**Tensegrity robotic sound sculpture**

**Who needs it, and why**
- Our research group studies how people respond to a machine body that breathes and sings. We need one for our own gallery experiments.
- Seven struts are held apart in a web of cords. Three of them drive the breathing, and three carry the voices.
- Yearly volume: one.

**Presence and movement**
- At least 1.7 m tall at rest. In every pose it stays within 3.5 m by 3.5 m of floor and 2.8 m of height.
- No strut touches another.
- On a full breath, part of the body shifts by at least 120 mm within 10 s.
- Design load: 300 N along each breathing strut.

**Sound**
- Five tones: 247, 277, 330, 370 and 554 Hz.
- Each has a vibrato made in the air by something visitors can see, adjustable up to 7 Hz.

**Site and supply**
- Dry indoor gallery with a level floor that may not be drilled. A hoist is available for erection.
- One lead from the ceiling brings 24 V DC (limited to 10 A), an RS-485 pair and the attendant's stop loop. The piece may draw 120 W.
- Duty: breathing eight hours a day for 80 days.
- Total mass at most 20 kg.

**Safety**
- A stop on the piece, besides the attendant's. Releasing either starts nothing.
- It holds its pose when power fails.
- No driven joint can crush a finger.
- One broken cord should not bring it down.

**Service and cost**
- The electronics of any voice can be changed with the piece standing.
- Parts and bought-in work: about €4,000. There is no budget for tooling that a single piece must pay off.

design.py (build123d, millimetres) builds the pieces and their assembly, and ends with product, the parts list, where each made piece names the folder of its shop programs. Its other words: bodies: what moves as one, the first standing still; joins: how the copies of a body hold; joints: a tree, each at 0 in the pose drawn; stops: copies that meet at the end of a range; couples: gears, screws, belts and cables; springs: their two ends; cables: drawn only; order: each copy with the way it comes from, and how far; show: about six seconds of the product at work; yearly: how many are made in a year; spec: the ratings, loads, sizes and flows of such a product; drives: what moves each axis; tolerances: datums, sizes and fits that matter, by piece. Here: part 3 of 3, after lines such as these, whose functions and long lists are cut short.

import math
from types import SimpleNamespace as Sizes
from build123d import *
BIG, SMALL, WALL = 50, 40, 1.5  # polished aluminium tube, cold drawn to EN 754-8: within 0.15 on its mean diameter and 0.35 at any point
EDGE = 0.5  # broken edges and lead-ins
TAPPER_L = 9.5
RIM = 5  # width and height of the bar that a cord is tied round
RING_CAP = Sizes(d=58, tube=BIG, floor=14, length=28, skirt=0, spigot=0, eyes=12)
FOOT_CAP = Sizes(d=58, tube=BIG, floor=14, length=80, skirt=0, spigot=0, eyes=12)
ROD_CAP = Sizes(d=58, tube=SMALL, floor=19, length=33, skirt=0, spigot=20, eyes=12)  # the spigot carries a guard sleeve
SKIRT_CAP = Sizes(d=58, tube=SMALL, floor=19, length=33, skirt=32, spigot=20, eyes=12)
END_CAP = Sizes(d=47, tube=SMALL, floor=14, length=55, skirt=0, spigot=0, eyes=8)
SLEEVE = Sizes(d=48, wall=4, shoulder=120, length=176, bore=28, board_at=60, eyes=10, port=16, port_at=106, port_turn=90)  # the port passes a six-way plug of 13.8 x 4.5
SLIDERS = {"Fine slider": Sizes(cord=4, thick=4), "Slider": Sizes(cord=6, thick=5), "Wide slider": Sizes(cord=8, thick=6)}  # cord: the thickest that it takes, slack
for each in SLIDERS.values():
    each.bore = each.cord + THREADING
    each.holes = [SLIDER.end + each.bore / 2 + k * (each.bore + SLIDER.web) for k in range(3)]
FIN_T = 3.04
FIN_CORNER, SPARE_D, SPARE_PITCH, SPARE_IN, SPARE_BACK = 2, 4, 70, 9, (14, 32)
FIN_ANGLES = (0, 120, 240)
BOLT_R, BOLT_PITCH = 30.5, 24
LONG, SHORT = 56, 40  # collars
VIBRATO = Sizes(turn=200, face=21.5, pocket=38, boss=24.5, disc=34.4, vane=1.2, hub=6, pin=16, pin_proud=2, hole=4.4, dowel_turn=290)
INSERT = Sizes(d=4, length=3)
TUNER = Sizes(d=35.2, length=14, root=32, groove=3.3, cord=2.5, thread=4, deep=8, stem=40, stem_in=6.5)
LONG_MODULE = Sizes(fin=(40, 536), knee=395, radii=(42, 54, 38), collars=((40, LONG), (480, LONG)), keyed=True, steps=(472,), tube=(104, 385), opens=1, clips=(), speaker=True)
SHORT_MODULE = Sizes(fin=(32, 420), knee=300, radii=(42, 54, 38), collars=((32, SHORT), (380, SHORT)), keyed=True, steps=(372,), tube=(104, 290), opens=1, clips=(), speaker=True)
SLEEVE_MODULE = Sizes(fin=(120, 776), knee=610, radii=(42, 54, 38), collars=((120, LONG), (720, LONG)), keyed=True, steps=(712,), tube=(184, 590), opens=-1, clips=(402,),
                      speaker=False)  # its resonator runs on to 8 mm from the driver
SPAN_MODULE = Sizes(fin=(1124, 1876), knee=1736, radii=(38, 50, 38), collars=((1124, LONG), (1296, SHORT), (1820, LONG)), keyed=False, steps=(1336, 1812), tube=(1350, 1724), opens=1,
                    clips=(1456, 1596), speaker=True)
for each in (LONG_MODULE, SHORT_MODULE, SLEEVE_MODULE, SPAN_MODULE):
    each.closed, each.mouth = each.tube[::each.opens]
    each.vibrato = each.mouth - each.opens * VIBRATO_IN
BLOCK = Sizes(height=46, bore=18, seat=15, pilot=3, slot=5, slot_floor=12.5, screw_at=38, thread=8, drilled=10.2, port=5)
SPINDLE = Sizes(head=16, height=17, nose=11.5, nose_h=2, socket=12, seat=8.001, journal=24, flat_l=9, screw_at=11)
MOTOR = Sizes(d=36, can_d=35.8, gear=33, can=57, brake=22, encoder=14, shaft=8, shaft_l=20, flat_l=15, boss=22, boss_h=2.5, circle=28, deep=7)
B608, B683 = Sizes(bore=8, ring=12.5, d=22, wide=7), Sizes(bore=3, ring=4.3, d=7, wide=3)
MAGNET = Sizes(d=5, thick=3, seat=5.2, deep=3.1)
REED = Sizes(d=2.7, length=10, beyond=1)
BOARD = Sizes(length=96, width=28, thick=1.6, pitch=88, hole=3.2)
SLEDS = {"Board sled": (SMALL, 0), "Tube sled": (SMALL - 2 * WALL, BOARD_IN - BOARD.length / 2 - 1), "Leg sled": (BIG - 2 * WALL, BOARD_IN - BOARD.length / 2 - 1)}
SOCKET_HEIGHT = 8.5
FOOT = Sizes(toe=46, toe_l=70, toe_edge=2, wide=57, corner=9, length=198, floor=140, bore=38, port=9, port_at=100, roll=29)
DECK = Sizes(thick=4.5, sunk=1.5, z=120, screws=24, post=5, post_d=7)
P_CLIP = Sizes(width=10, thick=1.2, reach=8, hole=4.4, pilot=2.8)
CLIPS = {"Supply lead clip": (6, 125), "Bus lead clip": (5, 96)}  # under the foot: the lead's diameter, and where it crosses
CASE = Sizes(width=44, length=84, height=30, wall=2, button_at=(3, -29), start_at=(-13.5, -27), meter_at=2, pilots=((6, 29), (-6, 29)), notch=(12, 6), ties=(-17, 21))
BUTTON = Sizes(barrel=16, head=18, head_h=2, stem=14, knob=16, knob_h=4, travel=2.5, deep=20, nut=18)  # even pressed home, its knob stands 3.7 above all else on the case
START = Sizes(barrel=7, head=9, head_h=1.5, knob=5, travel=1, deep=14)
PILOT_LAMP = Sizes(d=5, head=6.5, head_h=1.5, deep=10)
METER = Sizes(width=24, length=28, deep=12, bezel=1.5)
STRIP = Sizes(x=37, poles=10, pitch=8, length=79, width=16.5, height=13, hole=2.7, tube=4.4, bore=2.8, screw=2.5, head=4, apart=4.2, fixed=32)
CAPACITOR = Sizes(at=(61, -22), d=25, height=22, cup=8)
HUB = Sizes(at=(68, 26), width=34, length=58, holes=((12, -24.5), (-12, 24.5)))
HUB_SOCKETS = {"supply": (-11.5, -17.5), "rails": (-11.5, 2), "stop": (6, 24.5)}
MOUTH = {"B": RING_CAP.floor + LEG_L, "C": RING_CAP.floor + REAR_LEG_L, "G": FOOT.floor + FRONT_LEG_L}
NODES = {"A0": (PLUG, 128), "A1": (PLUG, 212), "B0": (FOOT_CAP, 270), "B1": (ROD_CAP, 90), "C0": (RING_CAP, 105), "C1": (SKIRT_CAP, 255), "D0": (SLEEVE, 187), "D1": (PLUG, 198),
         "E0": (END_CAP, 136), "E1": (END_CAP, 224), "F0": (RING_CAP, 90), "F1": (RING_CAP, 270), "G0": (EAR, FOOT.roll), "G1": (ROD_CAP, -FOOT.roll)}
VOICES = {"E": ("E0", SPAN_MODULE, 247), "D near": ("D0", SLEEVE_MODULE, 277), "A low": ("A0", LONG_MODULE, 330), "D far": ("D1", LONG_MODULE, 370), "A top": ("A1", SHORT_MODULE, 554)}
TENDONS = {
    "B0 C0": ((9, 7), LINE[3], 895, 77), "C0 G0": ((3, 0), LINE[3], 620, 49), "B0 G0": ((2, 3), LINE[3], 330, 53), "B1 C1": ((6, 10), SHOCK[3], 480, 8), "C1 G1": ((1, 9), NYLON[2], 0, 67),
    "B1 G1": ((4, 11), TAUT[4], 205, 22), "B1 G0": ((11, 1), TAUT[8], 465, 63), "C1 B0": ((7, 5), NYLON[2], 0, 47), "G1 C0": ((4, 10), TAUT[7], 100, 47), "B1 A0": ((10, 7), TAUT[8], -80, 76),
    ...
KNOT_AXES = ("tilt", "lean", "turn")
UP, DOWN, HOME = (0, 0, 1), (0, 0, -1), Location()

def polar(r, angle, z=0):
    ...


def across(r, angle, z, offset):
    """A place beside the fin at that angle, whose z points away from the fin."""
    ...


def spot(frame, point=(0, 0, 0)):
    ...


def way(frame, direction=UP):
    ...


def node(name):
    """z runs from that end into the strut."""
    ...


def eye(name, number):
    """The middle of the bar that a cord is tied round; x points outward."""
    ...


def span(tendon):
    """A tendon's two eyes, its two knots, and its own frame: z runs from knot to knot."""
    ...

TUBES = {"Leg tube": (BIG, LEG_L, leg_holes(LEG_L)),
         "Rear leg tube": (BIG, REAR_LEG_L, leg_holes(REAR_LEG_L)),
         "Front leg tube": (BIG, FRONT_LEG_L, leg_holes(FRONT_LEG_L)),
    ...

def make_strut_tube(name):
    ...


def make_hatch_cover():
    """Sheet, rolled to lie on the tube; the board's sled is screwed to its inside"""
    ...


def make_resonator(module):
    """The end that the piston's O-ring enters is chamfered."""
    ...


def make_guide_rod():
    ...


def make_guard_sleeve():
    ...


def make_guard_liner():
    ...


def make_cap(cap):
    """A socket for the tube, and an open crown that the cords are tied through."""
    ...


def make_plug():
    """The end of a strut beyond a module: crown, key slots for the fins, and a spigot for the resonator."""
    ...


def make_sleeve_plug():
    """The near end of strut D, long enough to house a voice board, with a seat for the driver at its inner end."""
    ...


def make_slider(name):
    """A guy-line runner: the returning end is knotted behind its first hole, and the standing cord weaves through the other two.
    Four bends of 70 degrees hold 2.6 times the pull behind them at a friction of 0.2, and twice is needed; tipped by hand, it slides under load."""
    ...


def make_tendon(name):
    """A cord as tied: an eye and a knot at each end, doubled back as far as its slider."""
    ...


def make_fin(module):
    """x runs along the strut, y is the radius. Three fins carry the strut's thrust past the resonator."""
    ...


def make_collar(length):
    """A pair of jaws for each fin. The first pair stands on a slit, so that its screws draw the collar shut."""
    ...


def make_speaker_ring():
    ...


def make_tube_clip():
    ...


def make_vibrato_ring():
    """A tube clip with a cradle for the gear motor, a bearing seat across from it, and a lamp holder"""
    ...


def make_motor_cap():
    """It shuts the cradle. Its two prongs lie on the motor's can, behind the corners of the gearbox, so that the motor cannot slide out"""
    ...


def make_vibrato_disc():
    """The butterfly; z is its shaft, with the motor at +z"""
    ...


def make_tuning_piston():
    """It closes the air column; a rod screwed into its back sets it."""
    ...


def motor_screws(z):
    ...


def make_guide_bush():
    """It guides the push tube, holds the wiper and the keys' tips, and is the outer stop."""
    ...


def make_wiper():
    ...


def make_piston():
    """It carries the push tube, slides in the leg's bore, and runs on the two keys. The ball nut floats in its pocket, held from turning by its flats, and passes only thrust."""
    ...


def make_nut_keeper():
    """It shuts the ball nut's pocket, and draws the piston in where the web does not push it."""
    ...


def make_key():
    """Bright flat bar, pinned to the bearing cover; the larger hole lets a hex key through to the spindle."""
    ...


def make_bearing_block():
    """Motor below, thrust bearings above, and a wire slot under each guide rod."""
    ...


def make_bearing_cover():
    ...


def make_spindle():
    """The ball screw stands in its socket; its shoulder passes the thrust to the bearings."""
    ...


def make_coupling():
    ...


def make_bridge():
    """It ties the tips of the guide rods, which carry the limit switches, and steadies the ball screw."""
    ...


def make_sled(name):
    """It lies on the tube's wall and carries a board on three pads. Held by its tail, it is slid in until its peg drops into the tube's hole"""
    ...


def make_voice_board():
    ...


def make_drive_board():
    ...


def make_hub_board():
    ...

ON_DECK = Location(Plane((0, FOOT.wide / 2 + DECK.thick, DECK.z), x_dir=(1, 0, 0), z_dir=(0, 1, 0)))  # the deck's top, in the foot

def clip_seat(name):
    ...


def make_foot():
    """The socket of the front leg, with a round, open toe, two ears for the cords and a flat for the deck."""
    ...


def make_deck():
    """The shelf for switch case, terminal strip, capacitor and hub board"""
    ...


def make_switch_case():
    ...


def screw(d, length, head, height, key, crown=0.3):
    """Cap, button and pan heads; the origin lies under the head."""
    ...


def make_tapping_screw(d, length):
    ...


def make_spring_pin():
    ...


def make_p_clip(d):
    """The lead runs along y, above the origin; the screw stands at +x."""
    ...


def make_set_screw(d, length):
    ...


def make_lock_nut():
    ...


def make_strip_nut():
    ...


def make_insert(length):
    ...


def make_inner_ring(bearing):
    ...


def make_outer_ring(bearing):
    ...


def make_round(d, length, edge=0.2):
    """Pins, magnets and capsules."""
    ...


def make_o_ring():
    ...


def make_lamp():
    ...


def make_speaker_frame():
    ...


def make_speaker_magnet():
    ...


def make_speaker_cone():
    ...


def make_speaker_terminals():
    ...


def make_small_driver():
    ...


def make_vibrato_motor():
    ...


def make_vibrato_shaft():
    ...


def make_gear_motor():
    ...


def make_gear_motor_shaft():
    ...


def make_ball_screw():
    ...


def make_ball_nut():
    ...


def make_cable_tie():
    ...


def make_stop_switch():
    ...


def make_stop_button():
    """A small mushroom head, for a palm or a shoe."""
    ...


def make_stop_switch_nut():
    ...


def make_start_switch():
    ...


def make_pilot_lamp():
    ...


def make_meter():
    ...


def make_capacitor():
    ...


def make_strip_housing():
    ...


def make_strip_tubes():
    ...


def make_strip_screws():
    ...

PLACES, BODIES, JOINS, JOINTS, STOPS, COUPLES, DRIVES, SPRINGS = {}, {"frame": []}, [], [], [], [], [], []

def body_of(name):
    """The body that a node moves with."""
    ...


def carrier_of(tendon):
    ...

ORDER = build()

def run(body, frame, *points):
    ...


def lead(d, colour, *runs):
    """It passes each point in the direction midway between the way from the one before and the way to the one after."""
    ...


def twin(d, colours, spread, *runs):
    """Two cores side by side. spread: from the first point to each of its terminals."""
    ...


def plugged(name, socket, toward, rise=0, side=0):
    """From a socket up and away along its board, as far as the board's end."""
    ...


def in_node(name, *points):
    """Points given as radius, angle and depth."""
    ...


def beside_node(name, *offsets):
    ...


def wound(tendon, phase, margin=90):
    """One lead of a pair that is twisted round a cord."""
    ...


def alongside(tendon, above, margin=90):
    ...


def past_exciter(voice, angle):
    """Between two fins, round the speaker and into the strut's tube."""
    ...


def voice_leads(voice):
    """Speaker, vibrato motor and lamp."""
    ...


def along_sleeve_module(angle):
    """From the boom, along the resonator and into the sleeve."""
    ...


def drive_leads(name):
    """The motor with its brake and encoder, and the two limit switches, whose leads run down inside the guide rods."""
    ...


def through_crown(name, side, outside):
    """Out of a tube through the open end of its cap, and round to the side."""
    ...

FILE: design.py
def foot_leads():
    deck, hole, top = node("G0") * ON_DECK, 1.2 + STRIP.tube / 2, DECK.post + BOARD.thick
    pole = [(k - (STRIP.poles - 1) / 2) * STRIP.pitch for k in range(STRIP.poles)]
    edge, leads = STRIP.x + STRIP.width / 2, []
    terminals = [("supply", k, 3.5 * (k - 1.5), colour) for k, colour in enumerate(INLET)] + [("rails", 4 + k, 3.5 * (k - 2.5), colour) for k, colour in enumerate(RAILS)]
    for socket, k, along, colour in terminals:
        x, y = HUB.at[0] + HUB_SOCKETS[socket][0], HUB.at[1] + HUB_SOCKETS[socket][1] + along
        leads.append(lead(HEAVY if k in POWER_POLES else 1.8, colour, run("frame", deck, (edge, pole[k], hole), (edge + 2.2, pole[k], hole + 5), (edge + 2.2, pole[k], 24), (x + 6, (pole[k] + y) / 2, 40 + 3 * k), (x, y, top + 20), (x, y, top + 11.5))))
    for side, k, colour in ((-1, 0, "black"), (1, 3, "red")):
        x, y = CAPACITOR.at[0] + 5 * side, CAPACITOR.at[1]
        leads.append(lead(HEAVY, colour, run("frame", deck, (x, y, CAPACITOR.height + 4.2), (x - 4, y + side, 42), (STRIP.x - 6, pole[k] + 2, 34), (STRIP.x - 11, pole[k], 16), (STRIP.x - 9.2, pole[k], hole + 1))))
    x, y = HUB.at[0] + HUB_SOCKETS["stop"][0], HUB.at[1] + HUB_SOCKETS["stop"][1]
    (bx, by), (sx, sy) = CASE.button_at, CASE.start_at
    under_stop, under_start, under_meter = CASE.height - BUTTON.deep - 3.3, CASE.height - START.deep - 3.3, CASE.height - METER.deep - 0.3
    stop = [(0, 24, 3), (0, -8, 3), (bx, by + 12, 3.5), (bx, by + 3, under_stop)]
    meter = [(6, 28, 5), (6, 14, 9), (4, CASE.meter_at + 4, under_meter)]
    start = [(-8, 24, 5), (-12, -8, 5), (sx, sy + 6, 7), (sx, sy, under_start)]
    paths = {side: run("frame", deck, (x + side, y, top + SOCKET_HEIGHT), (x + 1.5 * side, y + 12, 30), (42, 76 - 1.5 * side, 18), (8 + 1.5 * side, 62, 4), (0.9 * side, 47, 3), (0.9 * side, 36, 3.5))
             for side in (-4, 0, 4)}
    for side, colours, inside, spread in ((0, ("yellow", "yellow"), stop, 4), (4, ("red", "black"), meter, 4)):
        leads += twin(1.4, colours, way(deck, (spread, 0, 0)), (paths[side] + run("frame", deck, *inside))[::-1])
    loop = paths[-4]  # through the start switch and the stop switch's second contact
    leads.append(lead(1.4, "white", [(body, p - way(deck, (0.75, 0, 0))) for body, p in loop], run("frame", deck, *[(a - 2, b, c) for a, b, c in start])))
    leads.append(lead(1.4, "white", run("frame", deck, (sx + 2, sy, under_start), (sx + 5, sy - 3, 5), (bx - 7, by - 3, 4), (bx - 4, by - 3, under_stop))))
    leads.append(lead(1.4, "white", [(body, p + way(deck, (0.75, 0, 0))) for body, p in loop], run("frame", deck, (-4, 24, 6), (12, -12, 6), (bx + 10, by, 4), (bx + 4, by - 3, under_stop))))
    for (px, py), feed in zip(CASE.pilots, ((8, CASE.meter_at + 4, under_meter), (sx - 2, sy, under_start))):  # one shows that the rails are live, the other that it is ready to start
        for side, colour, end in ((1.25, "red", feed), (-1.25, "black", (0, CASE.meter_at + 4, under_meter))):
            pin = CASE.height - PILOT_LAMP.deep - 3.3
            leads.append(lead(1, colour, run("frame", deck, (px + side, py, pin), (px + side, py - 5, pin - 5), (end[0], end[1] + 8, end[2] - 5), end)))
    gap, inner, rails = STRIP.x - 11.6, STRIP.x - STRIP.width / 2, dict(enumerate(RAILS, 4))
    ends = {"supply": (-8, 0.9, {**dict(enumerate(INLET)), 6: "white", 7: "yellow"}), "bus": (16, -0.9, rails), "leg": (26, 0, rails)}
    for name, (y, shift, cores) in ends.items():  # each jacket ends above the strip, and its cores fan out to their poles
        leads += [lead(HEAVY if k in POWER_POLES else 1.2, colour, run("frame", deck, (gap + 4, y, FAN), (gap + 1.5, (y + 2 * pole[k]) / 3, 20), (gap, pole[k] + shift, 9), (inner, pole[k] + shift, hole))) for k, colour in cores.items()]
    jacket = {name: run("frame", deck, (gap + 4, y, FAN), (gap + 7, y + (8 if y > 0 else -8), FAN + 12)) for name, (y, _, _) in ends.items()}
    leads.append(lead(4, "black", jacket["leg"], run("frame", deck, (STRIP.x + 2, 52, 30), (STRIP.x + 4, 56, -8)),
                      run("frame", node("G0"), (44, 4, FOOT.port_at - 14), (FOOT.wide / 2 + 2, 0, FOOT.port_at), (FOOT.bore / 2 - 2, 0, FOOT.port_at + 1), (4, 0, FOOT.port_at + 22), (0, 0, FOOT.floor)),
                      plugged("G", "bus in", 1)[::-1]))
    return leads, jacket


def through_clip(name):
    d = CLIPS[name][0]
    return run("frame", node("G0") * clip_seat(name), *[(0, y, d / 2 + P_CLIP.thick) for y in (-24, -12, 12, 24)])


def spare_eye(name, at):
    tied = [k for tendon, data in TENDONS.items() for end, k in zip(tendon.split(), data[0]) if end == name]
    return min((spot(eye(name, k), (0, 0, -RIM / 2 - 1)) for k in range(NODES[name][0].eyes) if k not in tied), key=lambda p: (p - at).length)


def lashing(name, knot, at, along, d):
    """An offcut that ties a lead of that diameter to a spare eye or hole, so that no plug takes a pull."""
    side = (at - knot).cross(along).normalized() * (d / 2 + 1)
    beyond = along.cross(side).normalized() * (d / 2 + 1)
    return lead(1.5, "black", [(body_of(name), p) for p in (knot, at + side, at + beyond, at - side, knot - side * 0.3)])


def curl(x, y, z, r=14):
    """The loop of a loose overhand knot in an end that hangs; a negative r turns it to the left."""
    return [(x, y, z), (x + r, y - 2, z - abs(r)), (x + 2 * r, y - 4, z), (x + r, y - 6, z + abs(r)), (x, y - 8, z - 2)]


INLET, POWER_POLES = ("black", "white", "white", "red"), (0, 3)  # on the strip: the supply, and between its poles the loop of the remote stop
RAILS = ("black", "red", "white", "yellow", "black", "red")  # on the strip: motor rail, data pair, voice rail
HEAVY = 2.3  # a core of 1.5 mm2
FAN = 34  # height of the jackets' ends above the deck
TWIST = Sizes(d=3.5, r=3.6, pitch=150)
FLOOR = 3  # the middle of a lead that lies there
# The supply hangs from the ceiling, passes node C1, and leaves its spare length on the floor.
OVERHEAD = [(465, -345, 2285), (485, -345, 2060), (520, -345, 1715), (555, -350, 1405), (555, -370, 1255)]
DROP = [(525, -395, 1150), (480, -395, 1085), (415, -385, 910), (415, -325, 730), (580, -215, 500), (775, -65, 210), (822, -55, 40), (827, -88, 8)]
COILS = [(825, -120), (805, -220), (730, -420), (545, -585), (390, -525), (355, -345), (445, -165), (615, -95), (730, -190), (720, -290), (615, -340), (535, -260), (575, -65), (750, 70), (920, 70), (995, -25),
         (890, -55), (785, 35), (850, 95), (985, 120), (1040, 45), (900, -10), (810, 5)]
RISE = (750, 18, 22)  # from the floor to the base cord
WHITE_LEAD = [(-150, -1010, 50), (-75, -950, 14), (-90, -860, 30), (-115, -900, 200), (-180, -880, 385), (-200, -870, 565), (-200, -870, 760), (-220, -880, 970), (-225, -890, 1135)]
MAST_FEED = [(-150, -880, 1230), (-75, -820, 1215), (-30, -760, 1125), (-10, -660, 845), (5, -580, 530)]
# Spare leads that hang loose from a node: diameter, colour, node and way
SPARES = [(4, "white", "D0", [(-2, -6, -8), (-16, -36, -12), (-24, -48, -55), (-45, -50, -135), (-10, -60, -210), (40, -65, -290), (15, -65, -400), (-65, -65, -450)]),
          (3.5, "black", "D0", [(90, 125, 45), (115, 120, 55), (140, 110, 35), (150, 105, -25), (140, 100, -335), *curl(140, 100, -525), (130, 92, -565)]),
          (2, "white", "G0", [(-70, 150, 110), (-95, 195, 40), (-115, 220, -6), (-145, 232, -15), (-235, 242, -15), (-330, 227, -15), (-380, 222, -15), (-380, 262, -15), (-380, 322, -15)])]
# Untrimmed ends: the tendon, which end of it, and the way it hangs from that node
TAILS = [
    ("A1 E1", 0, [(15, 10, 30), (35, 10, 55)]),
    ("A1 B1", 0, [(-10, 10, 25), (-20, 10, 45)]),
    ("C1 A0", 1, [(20, -40, -25), *curl(20, -40, -100, 10), (15, -48, -275), (22, -65, -335), (50, -145, -348)]),
    ("B1 A0", 1, [(-12, -42, -25), (-8, -48, -75), (12, -54, -125)]),
    ("B1 C1", 0, [(-30, -30, 20), (-60, -30, 15), (-115, -30, 10)]),
    ("B1 G0", 0, [(-20, -45, 15), *curl(-45, -45, -5), (-45, -53, -240), (-55, -50, -505), (-45, -45, -860)]),
    ("B1 C1", 1, [(-10, -70, -35), (-20, -70, -135), (-10, -70, -250), (25, -70, -310)]),
    ("C1 A0", 0, [(5, -50, -45), (0, -50, -130), (-30, -50, -165)]),
    ("C1 D0", 0, [(20, -60, -25), (35, -60, -135), (20, -60, -275), (-40, -60, -330)]),
    ("A1 C1", 1, [(-25, -10, 45), (-30, -10, 60)]),
    ("B1 D0", 1, [(-50, -10, 25), (-80, -10, 25)]),
    ("C1 D0", 1, [(-5, -10, -55), (-10, -20, -220), (5, -30, -310), (35, -30, -360)]),
    ("D1 F1", 0, [(5, 10, -60), (0, 10, -175), *curl(0, 10, -220, 11)[:4], (-15, 2, -213), (-50, 2, -210)]),
    ("A1 D1", 1, [(-10, 0, 45), (-15, 0, 70)]),
    ("D1 E1", 1, [(25, 0, 25), (65, 0, 0), (80, 0, -90), *curl(88, 0, -150, -12), (105, -8, -180)]),
    ("B0 E1", 1, [(25, -20, -45), (25, -20, -85), (25, -20, -275), (30, -20, -480)]),
    ("E1 D0", 0, [(35, -30, 0), (65, -20, 5)]),
    ("B0 F1", 1, [(30, 0, -35), (50, 0, -90), *curl(52, 0, -170, 10), (40, -8, -230)]),
    ("C0 F0", 1, [(-20, -20, -50), (-15, -20, -180), (-20, -20, -495)]),
    ("C0 A0", 0, [(-85, -10, 0), (-220, -20, -15), (-295, -75, -20)]),
    ("B0 G0", 0, [(20, -48, 10), (60, -40, 20)]),
    ("G1 C0", 0, [(24, 30, -70), (18, 0, -150), (5, -40, -395)]),
    ("B0 G0", 1, [(85, 160, 65), (135, 165, 60)]),
    ("B1 G1", 0, [(65, -25, 45), (130, -50, 25), (160, -90, -40), (150, -120, -115), (155, -130, -155)]),
    ("C1 G1", 0, [(40, 20, 20), (70, 20, -60), *curl(75, 20, -225, 7), (65, 12, -285)]),
    ("C1 B0", 1, [(70, 10, 25), (130, 125, -12), (175, 300, -19), (255, 400, -19), (365, 390, -19), (485, 350, -19), (565, 300, -19), (615, 350, -19), (600, 375, -19)]),
]
DOUBLED = {"A1 D1": (10, 0, 22), "A1 C1": (-45, 0, -30), "B1 G0": (-8, -8, 0)}  # a thin white line runs slack beside these tendons, so far off at its middle
SPLICE = ("A1 B1", 400, [(-12, 0, -12), (-12, 0, -28), (-2, 0, -40)])  # where two lengths of a tendon are knotted together, and the end that is left


def trunk():
    wires, jacket = foot_leads()
    foot = node("G0")
    wires.append(lead(6, "black", run("frame", HOME, *OVERHEAD[:3]), run("C push tube", HOME, *OVERHEAD[3:], *DROP[:3]), run("frame", HOME, *DROP[3:], *[(x, y, FLOOR) for x, y in COILS], RISE),
                      alongside("B0 G0", 9, 200), run("frame", foot, (-80, -22, 215), (-62, -32, 145)), through_clip("Supply lead clip"),
                      run("frame", foot, (58, -22, 140), (68, 10, 180), (58, 56, 180)), jacket["supply"][::-1]))
    wires.append(lead(5, "white", jacket["bus"], run("frame", foot, (34, 76, 72), (40, 44, 46), (46, 0, 58), (44, -28, 88)), through_clip("Bus lead clip")[::-1], run("frame", foot, (-60, -28, 80)),
                      run("frame", HOME, *WHITE_LEAD[:5]), run("strut D", HOME, *WHITE_LEAD[5:]), beside_node("D0", (-16, -34, -30)), in_node("D0", (5, 0, -8)), plugged("D near", "bus in", 1)[2::-1]))
    wires.append(lead(3, "black", plugged("D near", "boom", -1, 4)[:3], in_node("D0", (13, 20, SLEEVE.port_at - 6)), along_sleeve_module(160)[::-1], plugged("D far", "bus in", 1)[::-1]))
    wires.append(lead(3, "black", plugged("D near", "mast", 1, 5, -2)[:3], in_node("D0", (10, 50, -6)), beside_node("D0", (10, -45, -20)), run("strut D", HOME, *MAST_FEED[:3]), run("strut A", HOME, *MAST_FEED[3:]),
                      in_node("A0", (34, 300, 130), (27, 300, 230), (30, 300, LONG_MODULE.vibrato)), past_exciter("A low", 285), plugged("A low", "bus in", -1, 1, 0)[::-1]))
    wires.append(lead(3, "black", plugged("A low", "bus out", 1), plugged("A top", "bus in", 1)[::-1]))
    for side, phase in ((-1, 0), (1, 180)):
        wires.append(lead(TWIST.d, "black", plugged("D near", "bus out", 1, 0, 8 * side)[:3], beside_node("D0", (2, -34, -4 + 3 * side), (40, -34, 2 + 3 * side)), wound("E1 D0", phase)[::-1],
                          through_crown("E1", 3 * side - 10, [(24, -18, 4 * side), (12, -44, 4 * side)])[::-1], plugged("E", "bus in", 1, 3, 4 * side)[::-1]))
        wires.append(lead(TWIST.d, "black", plugged("E", "bus out", 1, -2, 4 * side), through_crown("E1", 3 * side + 2, [(24, -8 + 4 * side, -12), (8, 4 * side, -46)]), wound("B0 E1", phase)[::-1],
                          through_crown("B0", 4 * side, [(22, 6 + 4 * side, 2), (36, 12 + 4 * side, 36)])[::-1], plugged("B", "bus in", 1, 3, 4 * side)[::-1]))
    wires.append(lead(3.5, "black", plugged("B", "bus out", 1, -2), through_crown("B0", 12, [(16, 24, -8), (-6, 58, -10)]), alongside("B0 C0", 12),
                      through_crown("C0", 0, [(-16, 4, -6), (-24, -30, 8), (8, -52, 20)])[::-1], plugged("C", "bus in", 1)[::-1]))
    for name, across_mouth, d in (("D0", (5, 0), 5), ("E1", (0, 0), 24), ("B0", (0, 4), 20), ("C0", (0, 0), 3.5)):
        at = spot(node(name), (*across_mouth, -5))
        wires.append(lashing(name, spare_eye(name, at), at, way(node(name)), d))
    z = LONG_MODULE.collars[-1][0] - SPARE_BACK[1]
    wires.append(lashing("A0", spot(node("A0") * across(BOLT_R + 2, FIN_ANGLES[2], z, FIN_T)), spot(node("A0"), polar(21, 285, z)), way(node("A0"), polar(-0.5, 285, 1)), 3))
    return wires


def tail(tendon, end, offsets):
    name, cord = tendon.split()[end], TENDONS[tendon][1]
    knot, first = span(tendon).knots[end], node(name).position + Vector(offsets[0])
    return lead(cord.d, cord.finish.split()[0], [(body_of(name), knot + (first - knot).normalized() * 1.2 * cord.d)], beside_node(name, *offsets))


def doubling(tendon, bow):
    (start, end), bodies = span(tendon).knots, [body_of(name) for name in tendon.split()]
    side = Vector(bow)
    return lead(1.5, "white", [(bodies[share > 0.5], start + (end - start) * share + side.normalized() * 5 + side * 4 * share * (1 - share)) for share in (0, 0.25, 0.5, 0.75, 1)])


def splice(tendon, at, offsets):
    d, own = TENDONS[tendon][1].d, span(tendon).frame
    turns = run(carrier_of(tendon), own, *[polar(d + 1, 90 * k, at - d * (3 - k / 3)) for k in range(9)])
    return lead(d, "black", turns, run(carrier_of(tendon), Pos(spot(own, (0, 0, at))), *offsets))


def copies(piece, shape):
    return [place * shape for place in PLACES[piece]]


if __name__ == "__main__":
    assembly = Compound(children=[
        *copies("Leg tube", make_strut_tube("Leg tube")),  # Leg tube
        *copies("Rear leg tube", make_strut_tube("Rear leg tube")),  # Rear leg tube
        *copies("Front leg tube", make_strut_tube("Front leg tube")),  # Front leg tube
        *copies("Push tube", make_strut_tube("Push tube")),  # Push tube
        *copies("Front push tube", make_strut_tube("Front push tube")),  # Front push tube
        *copies("Mast tube", make_strut_tube("Mast tube")),  # Mast tube
        *copies("Boom tube", make_strut_tube("Boom tube")),  # Boom tube
        *copies("Left span tube", make_strut_tube("Left span tube")),  # Left span tube
        *copies("Right span tube", make_strut_tube("Right span tube")),  # Right span tube
        *copies("Cross tube", make_strut_tube("Cross tube")),  # Cross tube
        *copies("Hatch cover", make_hatch_cover()),  # Hatch cover
        *copies("Guard sleeve", make_guard_sleeve()),  # Guard sleeve
        *copies("Guard liner", make_guard_liner()),  # Guard liner
        *copies("Foot cap", make_cap(FOOT_CAP)),  # Foot cap
        *copies("Ring cap", make_cap(RING_CAP)),  # Ring cap
        *copies("Rod cap", make_cap(ROD_CAP)),  # Rod cap
        *copies("Skirted rod cap", make_cap(SKIRT_CAP)),  # Skirted rod cap
        *copies("White end cap", make_cap(END_CAP)),  # White end cap
        *copies("Black end cap", make_cap(END_CAP)),  # Black end cap
        *copies("Plug", make_plug()),  # Plug
        *copies("Sleeve plug", make_sleeve_plug()),  # Sleeve plug
        *copies("Fine slider", make_slider("Fine slider")),  # Fine slider
        *copies("Slider", make_slider("Slider")),  # Slider
        *copies("Wide slider", make_slider("Wide slider")),  # Wide slider
        *copies("Long fin", make_fin(LONG_MODULE)),  # Long fin
        *copies("Yellow fin", make_fin(LONG_MODULE)),  # Yellow fin
        *copies("Short fin", make_fin(SHORT_MODULE)),  # Short fin
        *copies("Sleeve fin", make_fin(SLEEVE_MODULE)),  # Sleeve fin
        *copies("Span fin", make_fin(SPAN_MODULE)),  # Span fin
        *copies("Long resonator", make_resonator(LONG_MODULE)),  # Long resonator
        *copies("Short resonator", make_resonator(SHORT_MODULE)),  # Short resonator
        *copies("Sleeve resonator", make_resonator(SLEEVE_MODULE)),  # Sleeve resonator
        *copies("Span resonator", make_resonator(SPAN_MODULE)),  # Span resonator
        *copies("Long collar", make_collar(LONG)),  # Long collar
        *copies("Black collar", make_collar(LONG)),  # Black collar
        *copies("Short collar", make_collar(SHORT)),  # Short collar
        *copies("Speaker ring", make_speaker_ring()),  # Speaker ring
        *copies("Tube clip", make_tube_clip()),  # Tube clip
        *copies("Vibrato ring", make_vibrato_ring()),  # Vibrato ring
        *copies("Motor cap", make_motor_cap()),  # Motor cap
        *copies("Vibrato disc", make_vibrato_disc()),  # Vibrato disc
        *copies("Tuning piston", make_tuning_piston()),  # Tuning piston
        *copies("Guide bush", make_guide_bush()),  # Guide bush
        *copies("Wiper", make_wiper()),  # Wiper
        *copies("Piston", make_piston()),  # Piston
        *copies("Nut keeper", make_nut_keeper()),  # Nut keeper
        *copies("Key", make_key()),  # Key
        *copies("Bearing block", make_bearing_block()),  # Bearing block
        *copies("Bearing cover", make_bearing_cover()),  # Bearing cover
        *copies("Spindle", make_spindle()),  # Spindle
        *copies("Coupling", make_coupling()),  # Coupling
        *copies("Guide rod", make_guide_rod()),  # Guide rod
        *copies("Bridge", make_bridge()),  # Bridge
        *copies("Board sled", make_sled("Board sled")),  # Board sled
        *copies("Tube sled", make_sled("Tube sled")),  # Tube sled
        *copies("Leg sled", make_sled("Leg sled")),  # Leg sled
        *copies("Voice board", make_voice_board()),  # Voice board
        *copies("Drive board", make_drive_board()),  # Drive board
        *copies("Hub board", make_hub_board()),  # Hub board
        *copies("Foot", make_foot()),  # Foot
        *copies("Deck", make_deck()),  # Deck
        *copies("Switch case", make_switch_case()),  # Switch case
        *copies("Tapping screw", make_tapping_screw(2.9, TAPPER_L)),  # Tapping screw
        *copies("Strip screw", screw(2.5, 14, 4.5, 2.5, 2)),  # Strip screw
        *copies("Strip nut", make_strip_nut()),  # Strip nut
        *copies("Cap screw", screw(3, 16, 5.5, 3, 2.5)),  # Cap screw
        *copies("Motor screw", screw(3, 60, 5.5, 3, 2.5)),  # Motor screw
        *copies("Block screw with thread lock", screw(4, 8, 7.6, 2.2, 2.5, 1.9)),  # Block screw with thread lock
        *copies("Tuning stem with nylon patch", screw(TUNER.thread, TUNER.stem, 7, 4, 3)),  # Tuning stem with nylon patch
        *copies("Dowel screw", screw(3, 5, 5.7, 1.65, 2, 1.4)),  # Dowel screw
        *copies("Clip screw", make_tapping_screw(3.5, TAPPER_L)),  # Clip screw
        *copies("Spring pin", make_spring_pin()),  # Spring pin
        *copies("Supply lead clip", make_p_clip(CLIPS["Supply lead clip"][0])),  # Supply lead clip
        *copies("Bus lead clip", make_p_clip(CLIPS["Bus lead clip"][0])),  # Bus lead clip
        *copies("Shaft set screw with thread lock", make_set_screw(4, 5)),  # Shaft set screw with thread lock
        *copies("Small set screw with nylon patch", make_set_screw(3, 4)),  # Small set screw with nylon patch
        *copies("Lock nut", make_lock_nut()),  # Lock nut
        *copies("Short insert", make_insert(INSERT.length)),  # Short insert
        *copies("Thrust bearing inner ring", make_inner_ring(B608)),  # Thrust bearing inner ring
        *copies("Thrust bearing outer ring", make_outer_ring(B608)),  # Thrust bearing outer ring
        *copies("Vibrato bearing inner ring", make_inner_ring(B683)),  # Vibrato bearing inner ring
        *copies("Vibrato bearing outer ring", make_outer_ring(B683)),  # Vibrato bearing outer ring
        *copies("Vibrato pin", make_round(B683.bore, VIBRATO.pin)),  # Vibrato pin
        *copies("Piston O-ring", make_o_ring()),  # Piston O-ring
        *copies("Magnet", make_round(MAGNET.d, MAGNET.thick)),  # Magnet
        *copies("Limit switch", make_round(REED.d, REED.length)),  # Limit switch
        *copies("Lamp", make_lamp()),  # Lamp
        *copies("Speaker frame", make_speaker_frame()),  # Speaker frame
        *copies("Speaker magnet", make_speaker_magnet()),  # Speaker magnet
        *copies("Speaker cone", make_speaker_cone()),  # Speaker cone
        *copies("Speaker terminals", make_speaker_terminals()),  # Speaker terminals
        *copies("Small driver", make_small_driver()),  # Small driver
        *copies("Vibrato motor", make_vibrato_motor()),  # Vibrato motor
        *copies("Vibrato motor shaft", make_vibrato_shaft()),  # Vibrato motor shaft
        *copies("Gear motor", make_gear_motor()),  # Gear motor
        *copies("Gear motor shaft", make_gear_motor_shaft()),  # Gear motor shaft
        *copies("Ball screw", make_ball_screw()),  # Ball screw
        *copies("Ball nut", make_ball_nut()),  # Ball nut
        *copies("Cable tie", make_cable_tie()),  # Cable tie
        *copies("Stop switch", make_stop_switch()),  # Stop switch
        *copies("Stop button", make_stop_button()),  # Stop button
        *copies("Stop switch nut", make_stop_switch_nut()),  # Stop switch nut
        *copies("Start switch", make_start_switch()),  # Start switch
        *copies("Start button", make_round(START.knob, 3.5)),  # Start button
        *copies("Pilot lamp", make_pilot_lamp()),  # Pilot lamp
        *copies("Voltmeter", make_meter()),  # Voltmeter
        *copies("Capacitor", make_capacitor()),  # Capacitor
        *copies("Terminal strip", make_strip_housing()),  # Terminal strip
        *copies("Terminal strip tubes", make_strip_tubes()),  # Terminal strip tubes
        *copies("Terminal strip screws", make_strip_screws()),  # Terminal strip screws
        *copies("Tendon B0 C0", make_tendon("B0 C0")),  # Tendon B0 C0
        *copies("Tendon C0 G0", make_tendon("C0 G0")),  # Tendon C0 G0
        *copies("Tendon B0 G0", make_tendon("B0 G0")),  # Tendon B0 G0
        *copies("Tendon B1 C1", make_tendon("B1 C1")),  # Tendon B1 C1
        *copies("Tendon C1 G1", make_tendon("C1 G1")),  # Tendon C1 G1
        *copies("Tendon B1 G1", make_tendon("B1 G1")),  # Tendon B1 G1
        *copies("Tendon B1 G0", make_tendon("B1 G0")),  # Tendon B1 G0
        *copies("Tendon C1 B0", make_tendon("C1 B0")),  # Tendon C1 B0
        *copies("Tendon G1 C0", make_tendon("G1 C0")),  # Tendon G1 C0
        *copies("Tendon B1 A0", make_tendon("B1 A0")),  # Tendon B1 A0
        *copies("Tendon C1 A0", make_tendon("C1 A0")),  # Tendon C1 A0
        *copies("Tendon C0 A0", make_tendon("C0 A0")),  # Tendon C0 A0
        *copies("Tendon A1 B1", make_tendon("A1 B1")),  # Tendon A1 B1
        *copies("Tendon A1 C1", make_tendon("A1 C1")),  # Tendon A1 C1
        *copies("Tendon A1 D0", make_tendon("A1 D0")),  # Tendon A1 D0
        *copies("Tendon A1 D1", make_tendon("A1 D1")),  # Tendon A1 D1
        *copies("Tendon A1 E1", make_tendon("A1 E1")),  # Tendon A1 E1
        *copies("Tendon A1 G1", make_tendon("A1 G1")),  # Tendon A1 G1
        *copies("Tendon B1 D0", make_tendon("B1 D0")),  # Tendon B1 D0
        *copies("Tendon C1 D0", make_tendon("C1 D0")),  # Tendon C1 D0
        *copies("Tendon E1 D0", make_tendon("E1 D0")),  # Tendon E1 D0
        *copies("Tendon D1 E1", make_tendon("D1 E1")),  # Tendon D1 E1
        *copies("Tendon D1 F1", make_tendon("D1 F1")),  # Tendon D1 F1
        *copies("Tendon G1 D1", make_tendon("G1 D1")),  # Tendon G1 D1
        *copies("Tendon B0 E1", make_tendon("B0 E1")),  # Tendon B0 E1
        *copies("Tendon B1 E0", make_tendon("B1 E0")),  # Tendon B1 E0
        *copies("Tendon C0 E0", make_tendon("C0 E0")),  # Tendon C0 E0
        *copies("Tendon E0 G1", make_tendon("E0 G1")),  # Tendon E0 G1
        *copies("Tendon B1 F0", make_tendon("B1 F0")),  # Tendon B1 F0
        *copies("Tendon C0 F0", make_tendon("C0 F0")),  # Tendon C0 F0
        *copies("Tendon G1 F0", make_tendon("G1 F0")),  # Tendon G1 F0
        *copies("Tendon C1 F1", make_tendon("C1 F1")),  # Tendon C1 F1
        *copies("Tendon B0 F1", make_tendon("B0 F1")),  # Tendon B0 F1
        *copies("Tendon G1 F1", make_tendon("G1 F1")),  # Tendon G1 F1
    ])


# ================================================================ the product
def made(material, finish, *names, folder=None):
    return {name: {"folder": folder or name.lower().replace(" ", "_"), "material": material, "finish": finish} for name in names}


def unit(bought, **parts):
    """Each part as (material, finish, grams), and what else it has."""
    return {name.replace("_", " "): {"bought": bought, "material": part[0], "finish": part[1], "grams": part[2], **dict(*part[3:])} for name, part in parts.items()}


def tapped(d, pitch, places, depth):
    return {"threads": [{"male": False, "d": d, "pitch": pitch, "from": spot(place), "to": spot(place, (0, 0, -depth))} for place in places]}


def strip_threads(male, top):
    places = GridLocations(STRIP.pitch, 2 * STRIP.apart, STRIP.poles, 2).locations
    return {"threads": [{"male": male, "d": STRIP.screw, "pitch": 0.45, "from": spot(place, (0, 0, 1.2 + (STRIP.tube + STRIP.bore) / 2)), "to": spot(place, (0, 0, top))} for place in places]}


def plain(value):
    """Vectors as lists."""
    if isinstance(value, dict):
        return {key: plain(item) for key, item in value.items()}
    if isinstance(value, (list, tuple, Vector)):
        return [plain(item) for item in value]
    return round(value, 6) if isinstance(value, float) else value


TUBE_ALLOY, FIN_ALLOY, BAR_ALLOY, STEEL, ACETAL = "aluminium 6063-T6", "aluminium 5052-H32", "aluminium 6061-T6", "free-cutting steel 11SMnPb30", "acetal (POM)"
GREY, BLACK, IVORY = "#3c3f42 plastic", "black plastic", "white plastic"
PIECES = {
    **made(TUBE_ALLOY, "polished aluminium", *TUBES, "Guard sleeve"),
    **made("PETG", GREY, "Foot cap", "Ring cap", "Rod cap", "Skirted rod cap", "Plug", "Sleeve plug", "Short collar", "Foot"),
    **made("PETG", IVORY, "White end cap", folder="end_cap"), **made("PETG", BLACK, "Black end cap", folder="end_cap"),
    **made("PETG", GREY, "Long collar"), **made("PETG", BLACK, "Black collar", folder="long_collar"),
    **made("PETG", BLACK, "Speaker ring", "Tube clip", "Vibrato ring", "Motor cap", "Bridge", *SLEDS, "Deck", "Switch case"),
    **made("PETG", IVORY, *SLIDERS), **made("resin", "clear", "Vibrato disc"),
    **made(FIN_ALLOY, "#8d857a aluminium", "Long fin", "Short fin", "Sleeve fin", "Span fin"), **made(FIN_ALLOY, "#cdbf86 aluminium", "Yellow fin", folder="long_fin"),
    **made(FIN_ALLOY, "polished aluminium", "Hatch cover"), **made(FIN_ALLOY, "aluminium", "Nut keeper"),
    **made("acrylic", "clear", "Long resonator", "Short resonator", "Sleeve resonator", "Span resonator", "Tuning piston"),
    **made(ACETAL, IVORY, "Guide bush", "Piston"), **made("felt", "white felt", "Wiper"), **made(BAR_ALLOY, "aluminium", "Bearing block", "Bearing cover"),
    **made(STEEL, "steel", "Spindle", "Coupling"), **made("stainless steel 304", "stainless steel", "Guide rod", "Key"), **made("FR4", "green", "Voice board", "Drive board", "Hub board"),
    **{name: {"bought": size} for name, size in {
        "Tapping screw": "TAPPING 2.9x9.5", "Strip screw": "ISO4762 M2.5x14", "Strip nut": "ISO4032 M2.5", "Cap screw": "ISO4762 M3x16", "Motor screw": "ISO4762 M3x60", "Block screw with thread lock": "ISO7380 M4x8", "Tuning stem with nylon patch": "ISO4762 M4x40",
        "Dowel screw": "ISO7380 M3x5", "Clip screw": "TAPPING 3.5x9.5", "Shaft set screw with thread lock": "ISO4026 M4x5", "Small set screw with nylon patch": "ISO4026 M3x4", "Lock nut": "ISO10511 M3", "Vibrato pin": "ISO2338 3x16",
        "Thrust bearing inner ring": "BEARING 608", "Thrust bearing outer ring": "BEARING 608", "Vibrato bearing inner ring": "BEARING 683", "Vibrato bearing outer ring": "BEARING 683",
        "Piston O-ring": "ORING 32x2.5", "Short insert": "INSERT M3x3", "Magnet": "MAGNET 5x3", "Lamp": "LED 3"}.items()},
    **unit("full-range loudspeaker 52 x 52 x 32, 8 ohm, 5 W", Speaker_frame=("zinc steel", "black paint", 67), Speaker_magnet=("hard ferrite", "black ferrite", 37), Speaker_cone=("paper", "black paper", 1.4, {"flexible": True}),
           Speaker_terminals=("tinned brass on fibre board", "tin", 0.4)),
    **unit("full-range driver 32 x 14.5, 8 ohm, 2 W, resonance 245 Hz", Small_driver=("steel", "black paint", 26)),
    **unit("micro metal gear motor N20, 6 V, 300 rpm, encoder", Vibrato_motor=("steel", "zinc steel", 10.5), Vibrato_motor_shaft=("steel", "steel", 1.5)),
    **unit("planetary gear motor 36 mm, 24 V, 600 rpm, 0.35 N m at 1.4 A, encoder, spring-applied brake 24 V 0.1 A", Gear_motor=("steel", "zinc steel", 450, tapped(3, 0.5, motor_screws(0), MOTOR.deep)), Gear_motor_shaft=("steel", "steel", 11)),
    **unit("ball screw and nut 8 x 2, thread 200 long, 1.3 kN, a flat at one end, greased, with wipers", Ball_screw=("steel", "steel", 70), Ball_nut=("steel", "steel", 22)),
    **unit("slotted spring pin ISO 8752 3 x 10, heavy duty, 6.32 kN", Spring_pin=("spring steel", "oiled spring steel", 0.33, {"flexible": True})),
    **{name: {"bought": f"nylon P-clip {d} mm, 10 wide, M4, black", "material": "pa6", "finish": BLACK, "grams": 0.6, "flexible": True} for name, (d, _) in CLIPS.items()},

    **unit("reed limit switch in a 2.7 x 10 capsule, 30 V 0.25 A, closes at 3 mT", Limit_switch=("glass", BLACK, 0.2)),
    **unit("latching stop switch 16 mm, mushroom head, twist release, 36 V 2 A, two contacts normally closed", Stop_switch=("pa6", BLACK, 7, {"threads": [{"male": True, "d": BUTTON.barrel, "pitch": 1, "from": (0, 0, 0), "to": (0, 0, -10)}]}),
           Stop_button=("pa6", IVORY, 0.6), Stop_switch_nut=("brass", "nickel", 2, tapped(BUTTON.barrel, 1, [HOME], 3))),
    **unit("push switch 7 mm, 36 V 1 A, normally open", Start_switch=("pa6", BLACK, 2), Start_button=("pa6", "#1f4f78 plastic", 0.1)),
    **unit("pilot LED 5 mm, blue, with resistor for 24 V", Pilot_lamp=("polycarbonate", "#1f4f78 plastic", 0.4)),
    **unit("panel voltmeter module, 5 to 30 V", Voltmeter=("ABS", "#1d2a3c plastic", 8)),
    **unit("electrolytic capacitor 3300 uF 35 V, 25 x 22, solder lugs", Capacitor=("aluminium", "#4a2226 plastic", 15)),
    **unit("terminal strip, 10 poles, 2.5 mm2, 450 V, 24 A", Terminal_strip=("pa6", IVORY, 8.8), Terminal_strip_tubes=("brass", "brass", 9.6, strip_threads(False, 5.4)),
           Terminal_strip_screws=("zinc steel", "zinc steel", 3.8, strip_threads(True, 9.75))),
    **unit("self-adhesive wool felt tape 1.5 x 20, cut to 162", Guard_liner=("felt", "white felt", 1.2)),
    **unit("cable tie 3.6 x 300, nylon, 180 N", Cable_tie=("pa66", BLACK, 1.4, {"flexible": True})),
    **{f"Tendon {name}": {"bought": f"{cord.name}, tied to {pull} N", "material": cord.material, "finish": cord.finish, "grams": round(cord.grams_m * (span(name).length + abs(slider) + 150) / 1000, 1)}
       for name, (_, cord, slider, pull) in TENDONS.items()},
}

BREATH, BREATH_TIME, VIBRATO_TURNS = {"B": 76, "C": 30, "G": 40}, 4, 12
SWAY = {"knot C1 of A": (-1.3, -1.1, 0), "knot A0 of A": (-0.3, 2.2, 1.1), "knot B0 of E": (-0.7, 0.6, 0), "knot E1 of E": (1.2, -1.9, -1.5),
        "knot A1 of D": (-0.2, -0.7, 0), "knot D0 of D": (-1.2, -0.9, -0.9), "knot B0 of F": (-1.9, -1.8, 0), "knot F1 of F": (-0.2, 1.7, 0.3)}


def breathe(depth, turns):
    legs = {f"breath {name}": depth * out for name, out in BREATH.items()}
    knots = {f"{knot}.{about}": depth * angle for knot, angles in SWAY.items() for about, angle in zip(KNOT_AXES, angles)}
    return {"move": {**legs, **knots, **{f"vibrato {voice}": 360 * turns for voice in VOICES}}, "seconds": BREATH_TIME, "steady": True}


SHOW = [{"light": True, "seconds": 0.2}, breathe(1, VIBRATO_TURNS), breathe(0, 2 * VIBRATO_TURNS)]

product = plain({
    "name": "Tensegrity robotic sound sculpture",
    "yearly": 1,
    "pieces": PIECES,
    "bodies": BODIES,
    "joins": JOINS,
    "joints": JOINTS,
    "stops": STOPS,
    "couples": COUPLES,
    "springs": SPRINGS,
    "drives": DRIVES,
    # Supply: 24 V, 10 A, current-limited, from a certified power unit in the ceiling. The black lead brings it on two cores of 1.5 mm2, which bear that limit, with the computer's RS-485 pair
    # and the loop of the remote stop, to the terminal strip, with 3300 uF across it on sleeved lugs. On the hub it passes a 5 A fuse and the two-pole 8 A stop relay: 2.6 A in all when running, 3.4 A at the peak.
    # Voice rail, on the relay's first pole: 24 V, 1.1 A, fused at 2 A; it feeds the three brakes, and each board makes its own 5 V, 1 A from it. Motor rail, on its second pole: 24 V, 2.3 A at the peak, fused at 4 A.
    # Stop: the relay's coil is fed through the stop button on the foot and, in series with it, the attendant's 40 mm mushroom stop, which stands outside the web with the computer and is left out like it.
    # Either opens both poles. That cuts all eight motors and the brakes' supply, and parts the rails, so that a motor which the web drives backward can feed neither a brake nor a controller.
    # The relay holds only while the voice rail is live, so releasing a stop starts nothing. The start button, behind both stops, charges the rails through 22 ohm until it pulls in; the controllers then wake with their outputs off.
    # Both rails and the pair run as eight cores of 0.14 mm2, two each way for the motor rail: strip to drive board G; strip to voice board D near (white lead), and from there,
    # as two twisted cables of four cores, to E and to drive board B, and on to C, which keeps 21 V at the peak. Four cores, without the motor rail, go from D near to D far, and to A low and A top.
    # Each lead between two struts unplugs at a board that lies just inside an open crown. All controllers are loaded over the bus.
    # Each gear motor (held to 0.78 A), its brake (0.1 A) and its encoder: one eight-core lead to the DRV8871, the MOSFET and two inputs of its drive board.
    # Each limit switch: two cores down its guide rod to an input of that board.
    # Each vibrato motor (0.4 A at standstill) and its encoder: one lead to the MOSFET and two inputs of its voice board. Each speaker (2 W): two cores to the LC filter behind that board's DRV8871.
    # Each lamp: two cores to an output. Voltmeter and pilot lamps: the switch case's six cores from the hub.
    # Leads end in keyed JST plugs, and have 300 mm to spare inside the tubes, so that each board is plugged outside its crown or hatch; neither is drawn, and doubled cores are drawn as one
    "cables": [*trunk(), *[wire for name in MOUTH for wire in drive_leads(name)], *[wire for voice in VOICES for wire in voice_leads(voice)], *[tail(*loose) for loose in TAILS],
               *[lead(d, colour, beside_node(name, *offsets)) for d, colour, name, offsets in SPARES], *[doubling(*line) for line in DOUBLED.items()], splice(*SPLICE)],
    "tolerances": {"Spindle": {"general": "ISO 2768-mK", "datums": [polar(SPINDLE.nose / 2 - EDGE, 90), polar(SPINDLE.seat / 2, 90, -B608.wide)],
                               "features": [{"at": polar(SPINDLE.seat / 2, 90, -B608.wide), "size": [-0.003, 0.003], "ra": 0.8}]},  # 8 j5
                   "Bearing block": {"general": "ISO 2768-mK", "datums": [polar(BIG / 3, 0, BLOCK.height), polar(B608.d / 2, 0, BLOCK.height - B608.wide)],
                                     "features": [{"at": polar(B608.d / 2, 0, BLOCK.height - B608.wide), "size": "H7", "ra": 1.6}]}},
    "order": ORDER,
    "show": SHOW,
    "spec": {"grams": 14000, "volts": 24, "watts": 120,
             "loads": [{"joint": f"breath {name}", "newtons": 300} for name in MOUTH]},
})
